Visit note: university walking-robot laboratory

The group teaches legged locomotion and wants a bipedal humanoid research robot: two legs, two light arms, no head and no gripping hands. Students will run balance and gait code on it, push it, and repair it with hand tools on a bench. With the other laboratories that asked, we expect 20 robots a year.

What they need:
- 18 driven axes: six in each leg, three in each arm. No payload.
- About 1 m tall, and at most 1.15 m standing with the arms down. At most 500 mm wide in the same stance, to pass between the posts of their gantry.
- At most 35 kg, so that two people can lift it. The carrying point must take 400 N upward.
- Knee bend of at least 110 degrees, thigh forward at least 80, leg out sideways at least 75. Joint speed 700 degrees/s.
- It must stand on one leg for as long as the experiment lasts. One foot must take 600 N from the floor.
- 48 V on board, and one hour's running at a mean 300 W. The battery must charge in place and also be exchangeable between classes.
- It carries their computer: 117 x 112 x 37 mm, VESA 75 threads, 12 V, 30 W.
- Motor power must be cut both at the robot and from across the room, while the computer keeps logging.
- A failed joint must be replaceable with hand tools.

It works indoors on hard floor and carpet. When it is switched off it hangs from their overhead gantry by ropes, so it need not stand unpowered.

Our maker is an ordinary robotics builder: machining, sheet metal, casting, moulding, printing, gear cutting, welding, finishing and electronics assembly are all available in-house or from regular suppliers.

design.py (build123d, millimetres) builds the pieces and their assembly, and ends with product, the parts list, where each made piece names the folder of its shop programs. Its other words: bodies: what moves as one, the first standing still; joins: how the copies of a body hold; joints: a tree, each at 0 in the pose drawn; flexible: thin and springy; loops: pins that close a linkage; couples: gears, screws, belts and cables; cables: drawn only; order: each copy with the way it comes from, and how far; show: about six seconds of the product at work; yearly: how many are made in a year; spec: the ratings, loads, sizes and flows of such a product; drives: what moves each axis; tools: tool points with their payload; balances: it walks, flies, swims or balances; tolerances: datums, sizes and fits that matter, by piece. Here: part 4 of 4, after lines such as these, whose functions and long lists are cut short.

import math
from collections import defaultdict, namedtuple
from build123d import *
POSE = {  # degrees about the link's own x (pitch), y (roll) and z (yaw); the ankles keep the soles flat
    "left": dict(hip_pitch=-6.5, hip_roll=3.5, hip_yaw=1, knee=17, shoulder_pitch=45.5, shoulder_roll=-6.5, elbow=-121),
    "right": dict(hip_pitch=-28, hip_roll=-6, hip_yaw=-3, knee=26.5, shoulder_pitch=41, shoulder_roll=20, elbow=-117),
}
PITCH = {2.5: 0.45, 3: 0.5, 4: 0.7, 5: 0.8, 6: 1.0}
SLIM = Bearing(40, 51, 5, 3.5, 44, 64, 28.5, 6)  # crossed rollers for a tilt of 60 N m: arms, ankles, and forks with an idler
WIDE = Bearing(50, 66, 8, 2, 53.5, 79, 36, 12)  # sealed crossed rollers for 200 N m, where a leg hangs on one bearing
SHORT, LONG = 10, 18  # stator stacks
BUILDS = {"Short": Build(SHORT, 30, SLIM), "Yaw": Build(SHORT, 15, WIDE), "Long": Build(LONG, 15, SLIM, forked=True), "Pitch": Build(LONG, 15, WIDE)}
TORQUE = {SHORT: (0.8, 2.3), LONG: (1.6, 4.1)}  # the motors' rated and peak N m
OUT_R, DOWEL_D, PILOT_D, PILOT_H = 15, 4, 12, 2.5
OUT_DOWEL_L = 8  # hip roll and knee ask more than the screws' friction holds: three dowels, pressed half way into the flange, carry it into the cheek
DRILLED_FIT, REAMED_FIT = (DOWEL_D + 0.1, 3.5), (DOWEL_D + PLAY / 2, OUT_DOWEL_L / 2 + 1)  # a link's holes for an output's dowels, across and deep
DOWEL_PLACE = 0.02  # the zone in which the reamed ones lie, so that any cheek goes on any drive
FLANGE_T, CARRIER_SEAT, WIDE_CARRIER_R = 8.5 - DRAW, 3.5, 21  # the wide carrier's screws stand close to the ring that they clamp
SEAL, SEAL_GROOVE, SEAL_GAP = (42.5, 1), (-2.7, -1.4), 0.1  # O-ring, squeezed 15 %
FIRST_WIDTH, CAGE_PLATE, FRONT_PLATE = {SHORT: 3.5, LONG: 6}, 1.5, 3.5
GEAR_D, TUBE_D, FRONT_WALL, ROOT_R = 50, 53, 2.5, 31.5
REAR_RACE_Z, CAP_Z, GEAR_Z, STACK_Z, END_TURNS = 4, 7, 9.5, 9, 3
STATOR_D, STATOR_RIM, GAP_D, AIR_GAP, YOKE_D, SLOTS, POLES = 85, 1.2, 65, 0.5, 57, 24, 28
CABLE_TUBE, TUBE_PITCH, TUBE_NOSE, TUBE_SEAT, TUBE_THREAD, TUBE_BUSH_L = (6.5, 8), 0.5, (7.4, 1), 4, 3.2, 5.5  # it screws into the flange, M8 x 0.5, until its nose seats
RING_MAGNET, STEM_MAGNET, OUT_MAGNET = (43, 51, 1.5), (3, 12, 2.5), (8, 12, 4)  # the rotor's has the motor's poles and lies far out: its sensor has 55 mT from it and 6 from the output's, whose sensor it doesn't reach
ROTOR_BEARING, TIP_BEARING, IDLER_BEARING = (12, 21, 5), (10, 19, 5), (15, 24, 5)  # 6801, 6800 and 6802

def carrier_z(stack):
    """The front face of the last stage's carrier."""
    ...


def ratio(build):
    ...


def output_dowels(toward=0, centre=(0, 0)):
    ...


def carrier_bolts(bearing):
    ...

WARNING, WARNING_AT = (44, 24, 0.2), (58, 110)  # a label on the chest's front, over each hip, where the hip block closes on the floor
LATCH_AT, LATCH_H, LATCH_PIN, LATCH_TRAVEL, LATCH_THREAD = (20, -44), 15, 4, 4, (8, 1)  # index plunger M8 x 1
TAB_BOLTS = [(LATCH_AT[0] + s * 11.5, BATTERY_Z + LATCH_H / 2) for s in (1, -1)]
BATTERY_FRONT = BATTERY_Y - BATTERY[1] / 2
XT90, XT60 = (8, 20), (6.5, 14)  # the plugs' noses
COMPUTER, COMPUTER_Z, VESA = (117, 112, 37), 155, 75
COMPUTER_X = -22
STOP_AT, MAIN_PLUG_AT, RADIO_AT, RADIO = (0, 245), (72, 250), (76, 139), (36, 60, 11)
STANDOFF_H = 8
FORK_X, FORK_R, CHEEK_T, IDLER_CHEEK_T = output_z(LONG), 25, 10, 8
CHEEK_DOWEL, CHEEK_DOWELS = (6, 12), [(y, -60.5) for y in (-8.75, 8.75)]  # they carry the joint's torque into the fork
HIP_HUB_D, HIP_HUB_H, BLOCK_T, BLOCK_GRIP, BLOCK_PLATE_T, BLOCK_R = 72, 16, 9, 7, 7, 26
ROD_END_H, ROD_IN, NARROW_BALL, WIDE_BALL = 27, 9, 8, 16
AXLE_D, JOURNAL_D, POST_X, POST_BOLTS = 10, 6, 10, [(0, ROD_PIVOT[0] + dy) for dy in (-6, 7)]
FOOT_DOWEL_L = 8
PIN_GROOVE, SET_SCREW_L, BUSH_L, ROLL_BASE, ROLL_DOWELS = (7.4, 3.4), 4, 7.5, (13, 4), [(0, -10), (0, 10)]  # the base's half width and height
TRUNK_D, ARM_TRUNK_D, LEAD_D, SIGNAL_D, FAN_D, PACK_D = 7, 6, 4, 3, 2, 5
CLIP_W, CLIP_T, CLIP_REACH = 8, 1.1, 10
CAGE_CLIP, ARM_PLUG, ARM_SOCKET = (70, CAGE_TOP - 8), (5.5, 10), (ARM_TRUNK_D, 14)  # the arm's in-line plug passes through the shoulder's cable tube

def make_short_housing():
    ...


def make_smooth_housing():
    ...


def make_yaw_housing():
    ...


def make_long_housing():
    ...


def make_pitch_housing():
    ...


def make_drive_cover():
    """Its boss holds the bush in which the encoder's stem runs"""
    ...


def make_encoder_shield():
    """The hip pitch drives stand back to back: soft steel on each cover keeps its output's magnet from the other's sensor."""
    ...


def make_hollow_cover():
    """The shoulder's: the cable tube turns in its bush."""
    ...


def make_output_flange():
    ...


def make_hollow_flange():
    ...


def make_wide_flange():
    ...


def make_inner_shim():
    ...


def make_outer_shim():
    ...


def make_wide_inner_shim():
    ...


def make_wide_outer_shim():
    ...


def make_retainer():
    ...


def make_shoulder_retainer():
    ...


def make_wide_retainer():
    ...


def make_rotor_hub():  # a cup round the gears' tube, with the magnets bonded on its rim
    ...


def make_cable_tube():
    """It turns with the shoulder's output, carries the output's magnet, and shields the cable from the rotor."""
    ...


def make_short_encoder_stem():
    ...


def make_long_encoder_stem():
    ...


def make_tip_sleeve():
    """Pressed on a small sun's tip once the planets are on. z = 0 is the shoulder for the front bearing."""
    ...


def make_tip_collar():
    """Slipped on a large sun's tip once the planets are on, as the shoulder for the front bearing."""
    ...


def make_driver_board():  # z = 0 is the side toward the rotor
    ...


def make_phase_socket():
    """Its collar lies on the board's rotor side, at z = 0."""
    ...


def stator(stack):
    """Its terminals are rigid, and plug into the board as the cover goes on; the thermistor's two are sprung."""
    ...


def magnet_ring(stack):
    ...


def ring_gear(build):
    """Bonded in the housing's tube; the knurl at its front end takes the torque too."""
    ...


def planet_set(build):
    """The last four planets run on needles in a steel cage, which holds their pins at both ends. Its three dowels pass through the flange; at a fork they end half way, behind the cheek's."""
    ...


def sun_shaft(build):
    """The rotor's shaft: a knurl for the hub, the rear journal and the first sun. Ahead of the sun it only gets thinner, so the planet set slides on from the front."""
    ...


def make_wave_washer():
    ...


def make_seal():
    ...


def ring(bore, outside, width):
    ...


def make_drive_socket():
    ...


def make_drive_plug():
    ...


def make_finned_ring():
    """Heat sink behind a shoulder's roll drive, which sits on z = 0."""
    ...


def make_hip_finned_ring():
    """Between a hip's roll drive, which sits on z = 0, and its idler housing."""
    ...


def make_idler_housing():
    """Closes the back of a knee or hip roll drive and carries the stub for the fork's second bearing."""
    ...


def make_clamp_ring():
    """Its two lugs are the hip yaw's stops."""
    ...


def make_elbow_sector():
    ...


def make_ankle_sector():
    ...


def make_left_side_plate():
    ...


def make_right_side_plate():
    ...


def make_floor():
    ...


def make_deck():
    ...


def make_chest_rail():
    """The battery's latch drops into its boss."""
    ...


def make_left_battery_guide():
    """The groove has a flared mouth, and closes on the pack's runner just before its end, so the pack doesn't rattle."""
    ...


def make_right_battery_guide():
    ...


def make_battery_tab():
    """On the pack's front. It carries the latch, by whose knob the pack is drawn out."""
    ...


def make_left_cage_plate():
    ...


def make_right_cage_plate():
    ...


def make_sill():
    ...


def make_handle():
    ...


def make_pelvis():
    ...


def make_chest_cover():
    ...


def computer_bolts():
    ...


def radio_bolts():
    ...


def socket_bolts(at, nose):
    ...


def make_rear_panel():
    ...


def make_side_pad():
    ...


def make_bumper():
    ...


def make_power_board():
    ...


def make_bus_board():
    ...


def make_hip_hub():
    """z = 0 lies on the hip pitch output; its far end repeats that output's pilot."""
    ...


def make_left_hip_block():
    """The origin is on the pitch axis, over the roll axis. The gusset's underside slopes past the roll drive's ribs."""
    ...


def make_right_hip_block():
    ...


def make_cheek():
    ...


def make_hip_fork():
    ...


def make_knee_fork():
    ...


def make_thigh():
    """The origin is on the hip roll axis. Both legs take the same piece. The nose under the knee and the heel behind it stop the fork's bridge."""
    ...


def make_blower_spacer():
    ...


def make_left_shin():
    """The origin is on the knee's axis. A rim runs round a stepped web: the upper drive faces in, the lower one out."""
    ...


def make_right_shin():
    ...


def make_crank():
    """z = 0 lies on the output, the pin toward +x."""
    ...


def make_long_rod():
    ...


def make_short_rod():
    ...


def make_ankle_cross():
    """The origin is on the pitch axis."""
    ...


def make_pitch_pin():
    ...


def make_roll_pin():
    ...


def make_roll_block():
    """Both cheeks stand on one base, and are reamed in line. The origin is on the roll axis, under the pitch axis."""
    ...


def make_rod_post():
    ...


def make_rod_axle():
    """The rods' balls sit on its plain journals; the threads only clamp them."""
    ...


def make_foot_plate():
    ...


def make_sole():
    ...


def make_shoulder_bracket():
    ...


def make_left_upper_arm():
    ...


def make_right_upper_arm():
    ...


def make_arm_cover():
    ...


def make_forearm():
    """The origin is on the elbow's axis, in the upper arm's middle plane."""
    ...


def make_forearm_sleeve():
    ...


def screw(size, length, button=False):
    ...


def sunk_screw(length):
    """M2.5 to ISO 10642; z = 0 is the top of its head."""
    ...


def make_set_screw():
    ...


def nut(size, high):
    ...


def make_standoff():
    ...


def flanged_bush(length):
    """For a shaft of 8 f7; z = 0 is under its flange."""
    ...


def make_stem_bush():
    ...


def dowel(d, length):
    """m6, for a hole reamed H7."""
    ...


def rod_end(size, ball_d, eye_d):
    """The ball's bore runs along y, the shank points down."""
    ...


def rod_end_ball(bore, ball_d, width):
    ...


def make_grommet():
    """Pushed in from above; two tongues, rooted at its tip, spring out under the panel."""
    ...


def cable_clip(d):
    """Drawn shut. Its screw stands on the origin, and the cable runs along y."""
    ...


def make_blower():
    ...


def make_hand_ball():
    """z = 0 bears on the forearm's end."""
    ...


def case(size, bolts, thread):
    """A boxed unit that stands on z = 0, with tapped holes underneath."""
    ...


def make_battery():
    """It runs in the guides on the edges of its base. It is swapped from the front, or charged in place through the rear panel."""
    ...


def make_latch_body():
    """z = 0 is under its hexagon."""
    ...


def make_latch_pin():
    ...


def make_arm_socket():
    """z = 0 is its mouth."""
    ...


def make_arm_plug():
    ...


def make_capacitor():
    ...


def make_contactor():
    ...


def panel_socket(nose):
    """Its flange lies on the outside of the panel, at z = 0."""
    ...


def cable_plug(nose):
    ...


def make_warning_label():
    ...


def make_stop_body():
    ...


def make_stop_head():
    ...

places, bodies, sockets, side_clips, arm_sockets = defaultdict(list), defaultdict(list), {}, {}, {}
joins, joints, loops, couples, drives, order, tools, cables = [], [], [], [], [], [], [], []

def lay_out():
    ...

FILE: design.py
def show():
    axes = ("hip pitch", "hip roll", "hip yaw", "knee", "ankle pitch", "ankle roll", "shoulder pitch", "shoulder roll", "elbow")
    stand = (0, 0, 0, 0, 0, 0)
    frames = [
        (0.45, (-42, 0, 0, 48, -6, 0, 0, -8, 10), (11, 0, 0, -1, -10, 0, -25, 0, 20)),
        (0.45, (-21.5, 0, 0, 11, 10.5, 0, 10, -8, 15), (21.5, 0, 0, -8.5, -13, 0, -45, 0, 30)),
        (0.45, (-10.5, 0, 0, 8.5, 2, 0, -25, -10, 25), (-20, 0, 0, 38, -18, 0, -10, 0, 15)),
        (0.45, (*stand, -50, -10, 35), (*stand, 10, 0, 5)),
        (0.8, (*stand, -45, -55, 70), (20, 20, -25, 50, 0, -12, -40, 45, 70)),
        (0.6, (*stand, -80, -45, 60), (-45, 10, 15, -20, 25, 10, 0, 45, 60)),
        (0.9, (*stand, -165, -20, 80), (*stand, 0, 0, 0)),
        (0.8, (-25, -30, 30, 45, -5, 12, -180, -35, 20), (*stand, -30, 30, 40)),
        (1.1, (*stand, 0, 0, 0), (*stand, 0, 0, 0)),
    ]
    return [{"move": {f"{side} {axis}": angle for side, angles in zip(POSE, limbs) for axis, angle in zip(axes, angles)}, "seconds": seconds} for seconds, *limbs in frames]


def copies(name, piece):
    return [place * piece for place in places[name]]


def unit(name, material, finish, grams, threads=None):
    return {"bought": name, "material": material, "finish": finish, "grams": grams, **({"threads": threads} if threads else {})}


def thread(size, spot, z0, z1, male=False):
    return {"male": male, "d": size, "pitch": PITCH[size], "from": [*spot, z0], "to": [*spot, z1]}


def motor_name(stack):
    return f"frameless inrunner motor {STATOR_D} x {stack}, {POLES} poles, 48 V, {TORQUE[stack][0]} N m, with thermistor and plug-in terminals"


def reducer_name(build):
    return f"planetary reducer set {GEAR_D} x {carrier_z(build.stack) - GEAR_Z:g}, two stages, {ratio(build)} to 1, case-hardened, caged planets, carrier {build.bearing.shoulder - 0.5:g}"


def carrier_threads(build):
    return [thread(3, spot, carrier_z(build.stack), carrier_z(build.stack) - FRONT_PLATE + 0.2 * (build.bearing is WIDE)) for spot in carrier_bolts(build.bearing)]


def roller_name(bearing):
    return f"crossed roller bearing {bearing.bore} x {bearing.outside} x {bearing.width}, slim, {'sealed' if bearing is WIDE else 'full complement'}"


vesa_holes = [(x - COMPUTER_X, z - COMPUTER_Z) for x, z in computer_bolts()]
radio_holes = [(0, z - RADIO_AT[1]) for _, z in radio_bolts()]

if __name__ == "__main__":
    lay_out()
    assembly = Compound(children=[
        *copies("Floor", make_floor()),  # Floor
        *copies("Deck", make_deck()),  # Deck
        *copies("Left side plate", make_left_side_plate()),  # Left side plate
        *copies("Right side plate", make_right_side_plate()),  # Right side plate
        *copies("Chest rail", make_chest_rail()),  # Chest rail
        *copies("Left battery guide", make_left_battery_guide()),  # Left battery guide
        *copies("Right battery guide", make_right_battery_guide()),  # Right battery guide
        *copies("Battery tab", make_battery_tab()),  # Battery tab
        *copies("Left cage plate", make_left_cage_plate()),  # Left cage plate
        *copies("Right cage plate", make_right_cage_plate()),  # Right cage plate
        *copies("Sill", make_sill()),  # Sill
        *copies("Handle", make_handle()),  # Handle
        *copies("Pelvis", make_pelvis()),  # Pelvis
        *copies("Rear panel", make_rear_panel()),  # Rear panel
        *copies("Chest cover", make_chest_cover()),  # Chest cover
        *copies("Side pad", make_side_pad()),  # Side pad
        *copies("Bumper", make_bumper()),  # Bumper
        *copies("Power board", make_power_board()),  # Power board
        *copies("Bus board", make_bus_board()),  # Bus board
        *copies("Short housing", make_short_housing()),  # Short housing
        *copies("Long housing", make_long_housing()),  # Long housing
        *copies("Smooth housing", make_smooth_housing()),  # Smooth housing
        *copies("Yaw housing", make_yaw_housing()),  # Yaw housing
        *copies("Pitch housing", make_pitch_housing()),  # Pitch housing
        *copies("Drive cover", make_drive_cover()),  # Drive cover
        *copies("Bright drive cover", make_hollow_cover()),  # Bright drive cover
        *copies("Encoder shield", make_encoder_shield()),  # Encoder shield
        *copies("Output flange", make_output_flange()),  # Output flange
        *copies("Hollow flange", make_hollow_flange()),  # Hollow flange
        *copies("Wide flange", make_wide_flange()),  # Wide flange
        *copies("Retainer", make_retainer()),  # Retainer
        *copies("Shoulder retainer", make_shoulder_retainer()),  # Shoulder retainer
        *copies("Wide retainer", make_wide_retainer()),  # Wide retainer
        *copies("Black wide retainer", make_wide_retainer()),  # Black wide retainer
        *copies("Output inner shim", make_inner_shim()),  # Output inner shim
        *copies("Output outer shim", make_outer_shim()),  # Output outer shim
        *copies("Wide inner shim", make_wide_inner_shim()),  # Wide inner shim
        *copies("Wide outer shim", make_wide_outer_shim()),  # Wide outer shim
        *copies("Cable tube", make_cable_tube()),  # Cable tube
        *copies("Short encoder stem", make_short_encoder_stem()),  # Short encoder stem
        *copies("Long encoder stem", make_long_encoder_stem()),  # Long encoder stem
        *copies("Tip sleeve", make_tip_sleeve()),  # Tip sleeve
        *copies("Tip collar", make_tip_collar()),  # Tip collar
        *copies("Rotor hub", make_rotor_hub()),  # Rotor hub
        *copies("Driver board", make_driver_board()),  # Driver board
        *copies("Finned ring", make_finned_ring()),  # Finned ring
        *copies("Hip finned ring", make_hip_finned_ring()),  # Hip finned ring
        *copies("Idler housing", make_idler_housing()),  # Idler housing
        *copies("Clamp ring", make_clamp_ring()),  # Clamp ring
        *copies("Elbow sector", make_elbow_sector()),  # Elbow sector
        *copies("Ankle sector", make_ankle_sector()),  # Ankle sector
        *copies("Hip hub", make_hip_hub()),  # Hip hub
        *copies("Left hip block", make_left_hip_block()),  # Left hip block
        *copies("Right hip block", make_right_hip_block()),  # Right hip block
        *copies("Cheek", make_cheek()),  # Cheek
        *copies("Hip fork", make_hip_fork()),  # Hip fork
        *copies("Knee fork", make_knee_fork()),  # Knee fork
        *copies("Thigh", make_thigh()),  # Thigh
        *copies("Blower spacer", make_blower_spacer()),  # Blower spacer
        *copies("Left shin", make_left_shin()),  # Left shin
        *copies("Right shin", make_right_shin()),  # Right shin
        *copies("Crank", make_crank()),  # Crank
        *copies("Long rod", make_long_rod()),  # Long rod
        *copies("Short rod", make_short_rod()),  # Short rod
        *copies("Ankle cross", make_ankle_cross()),  # Ankle cross
        *copies("Pitch pin", make_pitch_pin()),  # Pitch pin
        *copies("Roll pin", make_roll_pin()),  # Roll pin
        *copies("Roll block", make_roll_block()),  # Roll block
        *copies("Rod post", make_rod_post()),  # Rod post
        *copies("Rod axle", make_rod_axle()),  # Rod axle
        *copies("Foot plate", make_foot_plate()),  # Foot plate
        *copies("Sole", make_sole()),  # Sole
        *copies("Shoulder bracket", make_shoulder_bracket()),  # Shoulder bracket
        *copies("Left upper arm", make_left_upper_arm()),  # Left upper arm
        *copies("Right upper arm", make_right_upper_arm()),  # Right upper arm
        *copies("Arm cover", make_arm_cover()),  # Arm cover
        *copies("Forearm", make_forearm()),  # Forearm
        *copies("Forearm sleeve", make_forearm_sleeve()),  # Forearm sleeve
        *copies("Short stator", stator(SHORT)),  # Short stator
        *copies("Short magnet ring", magnet_ring(SHORT)),  # Short magnet ring
        *copies("Long stator", stator(LONG)),  # Long stator
        *copies("Long magnet ring", magnet_ring(LONG)),  # Long magnet ring
        *copies("Short ring gear", ring_gear(BUILDS["Short"])),  # Short ring gear
        *copies("Short planet set", planet_set(BUILDS["Short"])),  # Short planet set
        *copies("Short sun shaft", sun_shaft(BUILDS["Short"])),  # Short sun shaft
        *copies("Yaw ring gear", ring_gear(BUILDS["Yaw"])),  # Yaw ring gear
        *copies("Yaw planet set", planet_set(BUILDS["Yaw"])),  # Yaw planet set
        *copies("Yaw sun shaft", sun_shaft(BUILDS["Yaw"])),  # Yaw sun shaft
        *copies("Long ring gear", ring_gear(BUILDS["Long"])),  # Long ring gear
        *copies("Long planet set", planet_set(BUILDS["Long"])),  # Long planet set
        *copies("Long sun shaft", sun_shaft(BUILDS["Long"])),  # Long sun shaft
        *copies("Pitch ring gear", ring_gear(BUILDS["Pitch"])),  # Pitch ring gear
        *copies("Pitch planet set", planet_set(BUILDS["Pitch"])),  # Pitch planet set
        *copies("Pitch sun shaft", sun_shaft(BUILDS["Pitch"])),  # Pitch sun shaft
        *copies("Output bearing outer ring", ring(45.6, SLIM.outside, SLIM.width)),  # Output bearing outer ring
        *copies("Output bearing inner ring", ring(SLIM.bore, 45.4, SLIM.width)),  # Output bearing inner ring
        *copies("Wide bearing outer ring", ring(57.2, WIDE.outside, WIDE.width)),  # Wide bearing outer ring
        *copies("Wide bearing inner ring", ring(WIDE.bore, 57, WIDE.width)),  # Wide bearing inner ring
        *copies("Output seal", make_seal()),  # Output seal
        *copies("Tip bearing outer ring", ring(13.3, *TIP_BEARING[1:])),  # Tip bearing outer ring
        *copies("Tip bearing inner ring", ring(TIP_BEARING[0], 12.9, TIP_BEARING[2])),  # Tip bearing inner ring
        *copies("Wave washer", make_wave_washer()),  # Wave washer
        *copies("Rotor bearing outer ring", ring(15.3, *ROTOR_BEARING[1:])),  # Rotor bearing outer ring
        *copies("Rotor bearing inner ring", ring(ROTOR_BEARING[0], 14.9, ROTOR_BEARING[2])),  # Rotor bearing inner ring
        *copies("Idler bearing outer ring", ring(18.3, *IDLER_BEARING[1:])),  # Idler bearing outer ring
        *copies("Idler bearing inner ring", ring(IDLER_BEARING[0], 17.9, IDLER_BEARING[2])),  # Idler bearing inner ring
        *copies("Rotor encoder ring", ring(*RING_MAGNET)),  # Rotor encoder ring
        *copies("Output encoder ring", ring(*OUT_MAGNET)),  # Output encoder ring
        *copies("Stem magnet", ring(*STEM_MAGNET)),  # Stem magnet
        *copies("Phase socket", make_phase_socket()),  # Phase socket
        *copies("Drive socket", make_drive_socket()),  # Drive socket
        *copies("Drive plug", make_drive_plug()),  # Drive plug
        *copies("Arm socket", make_arm_socket()),  # Arm socket
        *copies("Arm plug", make_arm_plug()),  # Arm plug
        *copies("Narrow rod end", rod_end(5, 11.1, 16)),  # Narrow rod end
        *copies("Narrow rod end ball", rod_end_ball(5, 11.1, NARROW_BALL)),  # Narrow rod end ball
        *copies("Wide rod end", rod_end(6, 16, 22)),  # Wide rod end
        *copies("Wide rod end ball", rod_end_ball(JOURNAL_D, 16, WIDE_BALL)),  # Wide rod end ball
        *copies("Output dowel", dowel(DOWEL_D, OUT_DOWEL_L)),  # Output dowel
        *copies("Hub dowel", dowel(DOWEL_D, HIP_HUB_H)),  # Hub dowel
        *copies("Cheek dowel", dowel(*CHEEK_DOWEL)),  # Cheek dowel
        *copies("Foot dowel", dowel(DOWEL_D, FOOT_DOWEL_L)),  # Foot dowel
        *copies("Crank washer", ring(5.3, 10, 1)),  # Crank washer
        *copies("Set screw", make_set_screw()),  # Set screw
        *copies("Lock nut", nut(5, 2.5)),  # Lock nut
        *copies("Wide lock nut", nut(6, 3)),  # Wide lock nut
        *copies("Crank nut", nut(5, 6.2)),  # Crank nut
        *copies("Ankle bush", flanged_bush(BUSH_L)),  # Ankle bush
        *copies("Tube bush", flanged_bush(TUBE_BUSH_L)),  # Tube bush
        *copies("Stem bush", make_stem_bush()),  # Stem bush
        *copies("Grommet", make_grommet()),  # Grommet
        *copies("Leg cable clip", cable_clip(TRUNK_D)),  # Leg cable clip
        *copies("Arm cable clip", cable_clip(ARM_TRUNK_D)),  # Arm cable clip
        *copies("Blower", make_blower()),  # Blower
        *copies("Hand ball", make_hand_ball()),  # Hand ball
        *copies("Battery", make_battery()),  # Battery
        *copies("Battery latch body", make_latch_body()),  # Battery latch body
        *copies("Battery latch pin", make_latch_pin()),  # Battery latch pin
        *copies("Battery plug", cable_plug(XT90)),  # Battery plug
        *copies("Charge plug", cable_plug(XT60)),  # Charge plug
        *copies("Computer", case(COMPUTER, vesa_holes, 4)),  # Computer
        *copies("Stop radio", case(RADIO, radio_holes, 3)),  # Stop radio
        *copies("Bus capacitor", make_capacitor()),  # Bus capacitor
        *copies("Contactor", make_contactor()),  # Contactor
        *copies("Standoff", make_standoff()),  # Standoff
        *copies("Main socket", panel_socket(XT90)),  # Main socket
        *copies("Main plug", cable_plug(XT90)),  # Main plug
        *copies("Charge socket", panel_socket(XT60)),  # Charge socket
        *copies("Stop button body", make_stop_body()),  # Stop button body
        *copies("Stop button head", make_stop_head()),  # Stop button head
        *copies("Stop button nut", ring(16, 20, 4)),  # Stop button nut
        *copies("Warning label", make_warning_label()),  # Warning label
        *copies("Screw M2.5x6", screw(2.5, 6)),  # Screw M2.5x6
        *copies("Screw M2.5x12", screw(2.5, 12)),  # Screw M2.5x12
        *copies("Screw M3x6", screw(3, 6)),  # Screw M3x6
        *copies("Screw M3x8", screw(3, 8)),  # Screw M3x8
        *copies("Screw M3x12", screw(3, 12)),  # Screw M3x12
        *copies("Screw M3x16", screw(3, 16)),  # Screw M3x16
        *copies("Screw M3x20", screw(3, 20)),  # Screw M3x20
        *copies("Screw M3x30", screw(3, 30)),  # Screw M3x30
        *copies("Screw M3x35", screw(3, 35)),  # Screw M3x35
        *copies("Screw M3x40", screw(3, 40)),  # Screw M3x40
        *copies("Screw M3x45", screw(3, 45)),  # Screw M3x45
        *copies("Screw M3x50", screw(3, 50)),  # Screw M3x50
        *copies("Screw M4x8", screw(4, 8)),  # Screw M4x8
        *copies("Screw M4x12", screw(4, 12)),  # Screw M4x12
        *copies("Screw M4x30", screw(4, 30)),  # Screw M4x30
        *copies("Screw M5x14", screw(5, 14)),  # Screw M5x14
        *copies("Screw M5x16", screw(5, 16)),  # Screw M5x16
        *copies("Sunk screw M2.5x8", sunk_screw(8)),  # Sunk screw M2.5x8
        *copies("Sunk screw M2.5x10", sunk_screw(10)),  # Sunk screw M2.5x10
        *copies("Button screw M3x8", screw(3, 8, button=True)),  # Button screw M3x8
        *copies("Button screw M5x16", screw(5, 16, button=True)),  # Button screw M5x16
        *copies("Button screw M5x25", screw(5, 25, button=True)),  # Button screw M5x25
    ])

AL, HARD_AL, STAINLESS, NYLON = "aluminium 6061-T6", "aluminium 7075-T6", "stainless steel 303", "PA12"
TOUGH_STEEL = "alloy steel 42CrMo4"  # bought quenched and tempered, 30 HRC
PIN_STEEL, SHIM_STOCK, SOFT_STEEL = "stainless steel 420", "stainless spring steel 301", "steel DC01"
BRIGHT, BLACK, PRINTED = "aluminium", "black anodised", "#303032 plastic"
NARROW_END, WIDE_END = "female rod end M5, right-hand, bore 5, 5.3 kN", "high-misalignment female rod end M6, right-hand, bore 6, 35 degrees each way"
STANDARDS = {"Screw": "ISO4762", "Button screw": "ISO7380", "Sunk screw": "ISO10642"}
GEAR_GRAMS = {"Short": (46, 80, 12), "Yaw": (36, 112, 12), "Long": (67, 130, 13), "Pitch": (58, 162, 13)}  # ring gear, planet set and sun shaft
LATCH = "index plunger M8x1, pin 4, travel 4, no rest position"
STOP = "latching mushroom stop switch, 16 mm hole, 2 NC, 3 A"

product = {
    "name": "Bipedal humanoid research robot, 18 axes",
    "yearly": 20,
    "pieces": {
        "Floor": {"folder": "floor", "material": AL, "finish": BRIGHT},
        "Deck": {"folder": "deck", "material": AL, "finish": BRIGHT},
        "Left side plate": {"folder": "left_side_plate", "material": AL, "finish": BRIGHT},
        "Right side plate": {"folder": "right_side_plate", "material": AL, "finish": BRIGHT},
        "Chest rail": {"folder": "chest_rail", "material": AL, "finish": BRIGHT},
        "Left battery guide": {"folder": "left_battery_guide", "material": NYLON, "finish": PRINTED},
        "Right battery guide": {"folder": "right_battery_guide", "material": NYLON, "finish": PRINTED},
        "Battery tab": {"folder": "battery_tab", "material": AL, "finish": BRIGHT},
        "Left cage plate": {"folder": "left_cage_plate", "material": AL, "finish": BRIGHT},
        "Right cage plate": {"folder": "right_cage_plate", "material": AL, "finish": BRIGHT},
        "Sill": {"folder": "sill", "material": AL, "finish": BRIGHT},
        "Handle": {"folder": "handle", "material": AL, "finish": BRIGHT},
        "Pelvis": {"folder": "pelvis", "material": HARD_AL, "finish": BRIGHT},
        "Rear panel": {"folder": "rear_panel", "material": "aluminium 5052-H32", "finish": BRIGHT},
        "Chest cover": {"folder": "chest_cover", "material": NYLON, "finish": PRINTED},
        "Side pad": {"folder": "side_pad", "material": "foam", "finish": "#1c1c1c foam"},
        "Bumper": {"folder": "bumper", "material": "rubber", "finish": "#30343f rubber"},
        "Power board": {"folder": "power_board", "material": "FR4", "finish": "green"},
        "Bus board": {"folder": "bus_board", "material": "FR4", "finish": "green"},
        "Short housing": {"folder": "short_housing", "material": AL, "finish": BLACK},
        "Long housing": {"folder": "long_housing", "material": AL, "finish": BLACK},
        "Smooth housing": {"folder": "smooth_housing", "material": AL, "finish": BLACK},
        "Yaw housing": {"folder": "yaw_housing", "material": AL, "finish": BLACK},
        "Pitch housing": {"folder": "pitch_housing", "material": AL, "finish": BLACK},
        "Drive cover": {"folder": "drive_cover", "material": AL, "finish": BLACK},
        "Bright drive cover": {"folder": "hollow_cover", "material": AL, "finish": BRIGHT},
        "Encoder shield": {"folder": "encoder_shield", "material": SOFT_STEEL, "finish": "zinc steel"},
        "Output flange": {"folder": "output_flange", "material": HARD_AL, "finish": BRIGHT},
        "Hollow flange": {"folder": "hollow_flange", "material": HARD_AL, "finish": BRIGHT},
        "Wide flange": {"folder": "wide_flange", "material": HARD_AL, "finish": BRIGHT},
        "Retainer": {"folder": "retainer", "material": HARD_AL, "finish": BLACK},
        "Shoulder retainer": {"folder": "shoulder_retainer", "material": HARD_AL, "finish": BRIGHT},
        "Wide retainer": {"folder": "wide_retainer", "material": HARD_AL, "finish": BRIGHT},
        "Black wide retainer": {"folder": "wide_retainer", "material": HARD_AL, "finish": BLACK},
        "Output inner shim": {"folder": "inner_shim", "material": SHIM_STOCK, "finish": "stainless steel"},
        "Output outer shim": {"folder": "outer_shim", "material": SHIM_STOCK, "finish": "stainless steel"},
        "Wide inner shim": {"folder": "wide_inner_shim", "material": SHIM_STOCK, "finish": "stainless steel"},
        "Wide outer shim": {"folder": "wide_outer_shim", "material": SHIM_STOCK, "finish": "stainless steel"},
        "Cable tube": {"folder": "cable_tube", "material": STAINLESS, "finish": "stainless steel"},
        "Short encoder stem": {"folder": "short_encoder_stem", "material": STAINLESS, "finish": "stainless steel"},
        "Long encoder stem": {"folder": "long_encoder_stem", "material": STAINLESS, "finish": "stainless steel"},
        "Tip sleeve": {"folder": "tip_sleeve", "material": STAINLESS, "finish": "stainless steel"},
        "Tip collar": {"folder": "tip_collar", "material": STAINLESS, "finish": "stainless steel"},
        "Rotor hub": {"folder": "rotor_hub", "material": AL, "finish": BRIGHT},
        "Driver board": {"folder": "driver_board", "material": "FR4", "finish": "green"},
        "Finned ring": {"folder": "finned_ring", "material": AL, "finish": BRIGHT},
        "Hip finned ring": {"folder": "hip_finned_ring", "material": AL, "finish": BRIGHT},
        "Idler housing": {"folder": "idler_housing", "material": AL, "finish": BLACK},
        "Clamp ring": {"folder": "clamp_ring", "material": AL, "finish": BRIGHT},
        "Elbow sector": {"folder": "elbow_sector", "material": AL, "finish": "grey anodised"},
        "Ankle sector": {"folder": "ankle_sector", "material": AL, "finish": BRIGHT},
        "Hip hub": {"folder": "hip_hub", "material": HARD_AL, "finish": BLACK},
        "Left hip block": {"folder": "left_hip_block", "material": HARD_AL, "finish": BRIGHT},
        "Right hip block": {"folder": "right_hip_block", "material": HARD_AL, "finish": BRIGHT},
        "Cheek": {"folder": "cheek", "material": HARD_AL, "finish": BRIGHT},
        "Hip fork": {"folder": "hip_fork", "material": HARD_AL, "finish": BRIGHT},
        "Knee fork": {"folder": "knee_fork", "material": HARD_AL, "finish": BRIGHT},
        "Thigh": {"folder": "thigh", "material": HARD_AL, "finish": BRIGHT},
        "Blower spacer": {"folder": "blower_spacer", "material": "aluminium 5052-H32", "finish": BRIGHT},
        "Left shin": {"folder": "left_shin", "material": HARD_AL, "finish": BRIGHT},
        "Right shin": {"folder": "right_shin", "material": HARD_AL, "finish": BRIGHT},
        "Crank": {"folder": "crank", "material": HARD_AL, "finish": BRIGHT},
        "Long rod": {"folder": "long_rod", "material": STAINLESS, "finish": "stainless steel"},
        "Short rod": {"folder": "short_rod", "material": STAINLESS, "finish": "stainless steel"},
        "Ankle cross": {"folder": "ankle_cross", "material": HARD_AL, "finish": BRIGHT},
        "Pitch pin": {"folder": "pitch_pin", "material": PIN_STEEL, "finish": "ground steel"},
        "Roll pin": {"folder": "roll_pin", "material": PIN_STEEL, "finish": "ground steel"},
        "Roll block": {"folder": "roll_block", "material": HARD_AL, "finish": BRIGHT},
        "Rod post": {"folder": "rod_post", "material": HARD_AL, "finish": BRIGHT},
        "Rod axle": {"folder": "rod_axle", "material": TOUGH_STEEL, "finish": "zinc steel"},
        "Foot plate": {"folder": "foot_plate", "material": AL, "finish": BRIGHT},
        "Sole": {"folder": "sole", "material": "rubber", "finish": "black rubber"},
        "Shoulder bracket": {"folder": "shoulder_bracket", "material": HARD_AL, "finish": BRIGHT},
        "Left upper arm": {"folder": "left_upper_arm", "material": AL, "finish": BRIGHT},
        "Right upper arm": {"folder": "right_upper_arm", "material": AL, "finish": BRIGHT},
        "Arm cover": {"folder": "arm_cover", "material": NYLON, "finish": PRINTED},
        "Forearm": {"folder": "forearm", "material": HARD_AL, "finish": BRIGHT},
        "Forearm sleeve": {"folder": "forearm_sleeve", "material": NYLON, "finish": PRINTED},
        "Short stator": unit(motor_name(SHORT), "laminated silicon steel, copper", "copper", 165),
        "Short magnet ring": unit(motor_name(SHORT), "steel ring with neodymium magnets", "nickel", 56),
        "Long stator": unit(motor_name(LONG), "laminated silicon steel, copper", "copper", 273),
        "Long magnet ring": unit(motor_name(LONG), "steel ring with neodymium magnets", "nickel", 96),
        **{f"{kind} {part}": unit(reducer_name(build), "hardened steel", "steel", grams, carrier_threads(build) if part == "planet set" else None)
           for kind, build in BUILDS.items() for part, grams in zip(("ring gear", "planet set", "sun shaft"), GEAR_GRAMS[kind])},
        "Output bearing outer ring": unit(roller_name(SLIM), "bearing steel", "ground steel", 13),
        "Output bearing inner ring": unit(roller_name(SLIM), "bearing steel", "ground steel", 11),
        "Wide bearing outer ring": unit(roller_name(WIDE), "bearing steel", "ground steel", 47),
        "Wide bearing inner ring": unit(roller_name(WIDE), "bearing steel", "ground steel", 33),
        "Output seal": {"bought": f"ORING {SEAL[0]}x{SEAL[1]}"},
        "Tip bearing outer ring": {"bought": "BEARING 6800"},
        "Tip bearing inner ring": {"bought": "BEARING 6800"},
        "Wave washer": {**unit("wave spring washer for bearing 626, 18.6 x 15.3 x 0.25, 25 N", "spring steel", "steel", 0.17), "flexible": True},
        "Rotor bearing outer ring": {"bought": "BEARING 6801"},
        "Rotor bearing inner ring": {"bought": "BEARING 6801"},
        "Idler bearing outer ring": {"bought": "BEARING 6802"},
        "Idler bearing inner ring": {"bought": "BEARING 6802"},
        "Rotor encoder ring": unit(f"encoder ring magnet 51 x 43 x 1.5, {POLES} poles, axial", "neodymium", "nickel", 6.6),
        "Output encoder ring": unit("encoder ring magnet 12 x 8 x 4, diametric", "neodymium", "nickel", 1.9),
        "Stem magnet": unit("encoder ring magnet 12 x 3 x 2.5, diametric", "neodymium", "nickel", 2),
        "Phase socket": unit("board socket for a 2 mm pin, gold-plated, 25 A", "brass", "brass", 0.25),
        "Drive socket": unit("XT30 (2+2) board socket, 15 A, 30 A peak", "pa6", "#e0b400 plastic", 1.6),
        "Drive plug": unit("XT30 (2+2) cable plug with a moulded boot, 15 A, 30 A peak", "pa6", "black plastic", 3),
        "Arm socket": unit(f"micro circular in-line socket {ARM_SOCKET[0]} x {ARM_SOCKET[1]}, keyed, latching, 12 poles of 3 A", "PPS-GF40", "black plastic", 0.7),
        "Arm plug": unit(f"micro circular cable plug {ARM_PLUG[0]} x {ARM_PLUG[1]}, keyed, latching, 12 poles of 3 A", "PPS-GF40", "black plastic", 0.6),
        "Narrow rod end": unit(NARROW_END, "zinc steel", "zinc steel", 12.2, [thread(5, (0, 0), -ROD_END_H, -16)]),
        "Narrow rod end ball": unit(NARROW_END, "bearing steel", "chrome", 3.8),
        "Wide rod end": unit(WIDE_END, "zinc steel", "zinc steel", 16, [thread(6, (0, 0), -ROD_END_H, -16)]),
        "Wide rod end ball": unit(WIDE_END, "bearing steel", "chrome", 13),
        "Cheek dowel": {"bought": "ISO2338 6x12"},
        "Output dowel": {"bought": "ISO2338 4x8"},
        "Hub dowel": {"bought": "ISO2338 4x16"},
        "Foot dowel": {"bought": "ISO2338 4x8"},
        "Crank washer": {"bought": "ISO7089 M5"},
        "Set screw": {"bought": "ISO4026 M3x4"},
        "Lock nut": {"bought": "ISO4035 M5"},
        "Wide lock nut": {"bought": "ISO4035 M6"},
        "Crank nut": {"bought": "ISO7040 M5"},
        "Ankle bush": unit("flanged composite bush 8 x 10 x 7.5, flange 15", "mild steel strip with sintered bronze and PTFE lining", "tin-plated steel", 2.33),
        "Tube bush": unit("flanged composite bush 8 x 10 x 5.5, flange 15", "mild steel strip with sintered bronze and PTFE lining", "tin-plated steel", 1.9),
        "Stem bush": unit("sintered bronze bush 3 x 6 x 4", "sintered bronze", "bronze", 0.56),
        "Grommet": unit("nylon snap-in grommet for a 20 mm hole, 3 mm panel", "pa6", "black plastic", 1.1),
        "Leg cable clip": unit(f"nylon cable clamp for {TRUNK_D} mm, {CLIP_W} wide, M3", "pa6", "black plastic", 0.5),
        "Arm cable clip": unit(f"nylon cable clamp for {ARM_TRUNK_D} mm, {CLIP_W} wide, M3", "pa6", "black plastic", 0.5),
        "Blower": unit("radial blower 60 x 28, 12 V 2 W", "PBT-GF30", "#262628 plastic", 45),
        "Hand ball": unit("hollow rubber ball foot 58, M6 stud", "rubber", "#2b2b2b rubber", 85, [thread(6, (0, 0), 0, 12, male=True)]),
        "Battery": unit("lithium-ion pack 13S2P of 21700 cells, 48 V 8 Ah, 60 A peak, with its own protection board and thermistor, and a charge socket", "cells in a case on an aluminium base", "#24409a plastic", 2000,
                        [{**thread(4, (0, 0), 0, 0), "from": [x, BATTERY_FRONT, z], "to": [x, BATTERY_FRONT + 8, z]} for x, z in TAB_BOLTS]),
        "Battery latch body": unit(LATCH, "steel", "zinc steel", 6, [{**thread(6, (0, 0), -1, -LATCH_H, male=True), "d": LATCH_THREAD[0], "pitch": LATCH_THREAD[1]}]),
        "Battery latch pin": unit(LATCH, "hardened steel pin, PA6 knob", "black plastic", 6),
        "Battery plug": unit("XT90 cable plug, 90 A peak", "pa6", "#e0b400 plastic", 8),
        "Charge plug": unit("XT60 cable plug, 30 A", "pa6", "#e0b400 plastic", 4),
        "Computer": unit("mini computer 117 x 112 x 37, 12 V 30 W, with its own fan, VESA 75", "aluminium", "dark grey paint", 420, [thread(4, p, 0, 8) for p in vesa_holes]),
        "Stop radio": unit("wireless stop receiver, 12 V 0.5 W, relay contact", "ABS", "grey plastic", 25, [thread(3, p, 0, 8) for p in radio_holes]),
        "Bus capacitor": unit("snap-in electrolytic capacitor 2200 uF 100 V, 30 x 35", "aluminium", "#38343c plastic", 36),
        "Contactor": unit("sealed DC contactor with arc magnets, for boards, 40 A, breaks 60 A at 60 V DC, coil 12 V 2 W", "PBT-GF30", "black plastic", 50),
        "Standoff": unit("brass board pillar M3 x 8, stud 6", "brass", "brass", 1.78, [thread(3, (0, 0), -0.75, -6, male=True), thread(3, (0, 0), STANDOFF_H, 2)]),
        "Main socket": unit("XT90 panel socket with brass inserts, 90 A peak", "pa6", "black plastic", 14, [thread(3, p, 0, 5) for p in socket_bolts((0, 0), XT90)]),
        "Charge socket": unit("XT60 panel socket with brass inserts, 30 A", "pa6", "black plastic", 8, [thread(3, p, 0, 5) for p in socket_bolts((0, 0), XT60)]),
        "Main plug": unit("XT90 anti-spark loop plug, 90 A peak", "pa6", "black plastic", 12),
        "Warning label": unit(f"self-adhesive label {WARNING[0]} x {WARNING[1]}, ISO 7010 W024 and 'Keep hands out while the motors are live'", "polyester film", "#e0b400 plastic", 0.3),
        "Stop button body": unit(STOP, "pa6", "black plastic", 10, [{**thread(6, (0, 0), -9.5, -0.5, male=True), "d": 16}]),
        "Stop button head": unit(STOP, "pa6", "red plastic", 6),
        "Stop button nut": unit(STOP, "pa6", "grey plastic", 1.5, [{**thread(6, (0, 0), 0, 4), "d": 16}]),
        **{name: {"bought": name.replace(kind, standard), "finish": "blackened steel"} for kind, standard in STANDARDS.items() for name in places if name.startswith(kind)},
    },
    "bodies": dict(bodies),
    "joins": joins,
    "joints": joints,
    "loops": loops,
    "couples": couples,
    "drives": drives,
    "tools": tools,
    "balances": True,
    "tolerances": {
        "Output flange": {"features": [{"at": [*spot, -FLANGE_T / 2], "size": "H7", "position": DOWEL_PLACE} for spot in output_dowels()]},
        "Cheek": {"features": [{"at": [FORK_X + REAMED_FIT[1] / 2, *spot], "size": "H7", "position": DOWEL_PLACE} for spot in output_dowels(-90)]},
    },
    # Pack, 48 V, 60 A peak: battery > its plug > main plug (red loop) > power board, by an XT60 and a 30 A fuse, which passes the peak for a second or two. It is swapped from the front, or charged in place, 54.6 V 4 A, by the rear panel's charge socket.
    # Motor bus, 48 V: the power board's main contactor > 15 A fuse to each leg, 10 A to each arm > one wrapped harness a limb, power and CAN, with a 1 mm2 drop to each plug.
    # Each arm's lead parts at an in-line plug in the shoulder cage: four poles for 48 V and four for its return (12 A), two for CAN.
    # Precharge: a second contactor and 10 ohm, for 1 s; the drivers' converters stay off under 30 V. Brake chopper: 5.5 ohm across the motor bus from 57.8 V, fed by that bus.
    # CAN: 120 ohm ends each bus, on the bus board and in the last plug of each limb.
    # Each of the 18 motors: its own driver board (10 A rms, 23 A rms for seconds), by three plug-in terminals; its thermistor by two sprung pins; both encoders (MA732) sit on that board, and each phase's shunt is read by a Kelvin pair. No brakes.
    # 12 V, 5 A: the power board's converter, ahead of the contactors > computer 2.5 A and bus board 1.1 A, each by its fuse; stop radio; contactor coils.
    # 3.3 V: a regulator on the bus board (inertial unit, three CAN buses, USB to the computer) and a converter on each driver board (from its own 12 V gate supply).
    # Six blowers, 12 V 0.17 A each: a resettable fuse for each leg and the bus board's switch, through the legs' signal leads.
    # Stop button and stop radio: in series with both contactors' coils, so either cuts all drives while the computer stays on. The bus board reads that loop too, and shuts the drivers off over CAN.
    "cables": cables,
    "order": order,
    "show": show(),
    "spec": {
        "grams": 26000,
        "volts": 48,
        "watts": 300,
        "run_hours": 1,
        "mates": [["Rear panel-1", "VESA 75"]],
        "loads": [{"on": "Handle-1", "newtons": 400, "way": [0, 0, 1]}, {"on": "Foot plate-1", "newtons": 600, "way": [0, 0, 1]}],
    },
}
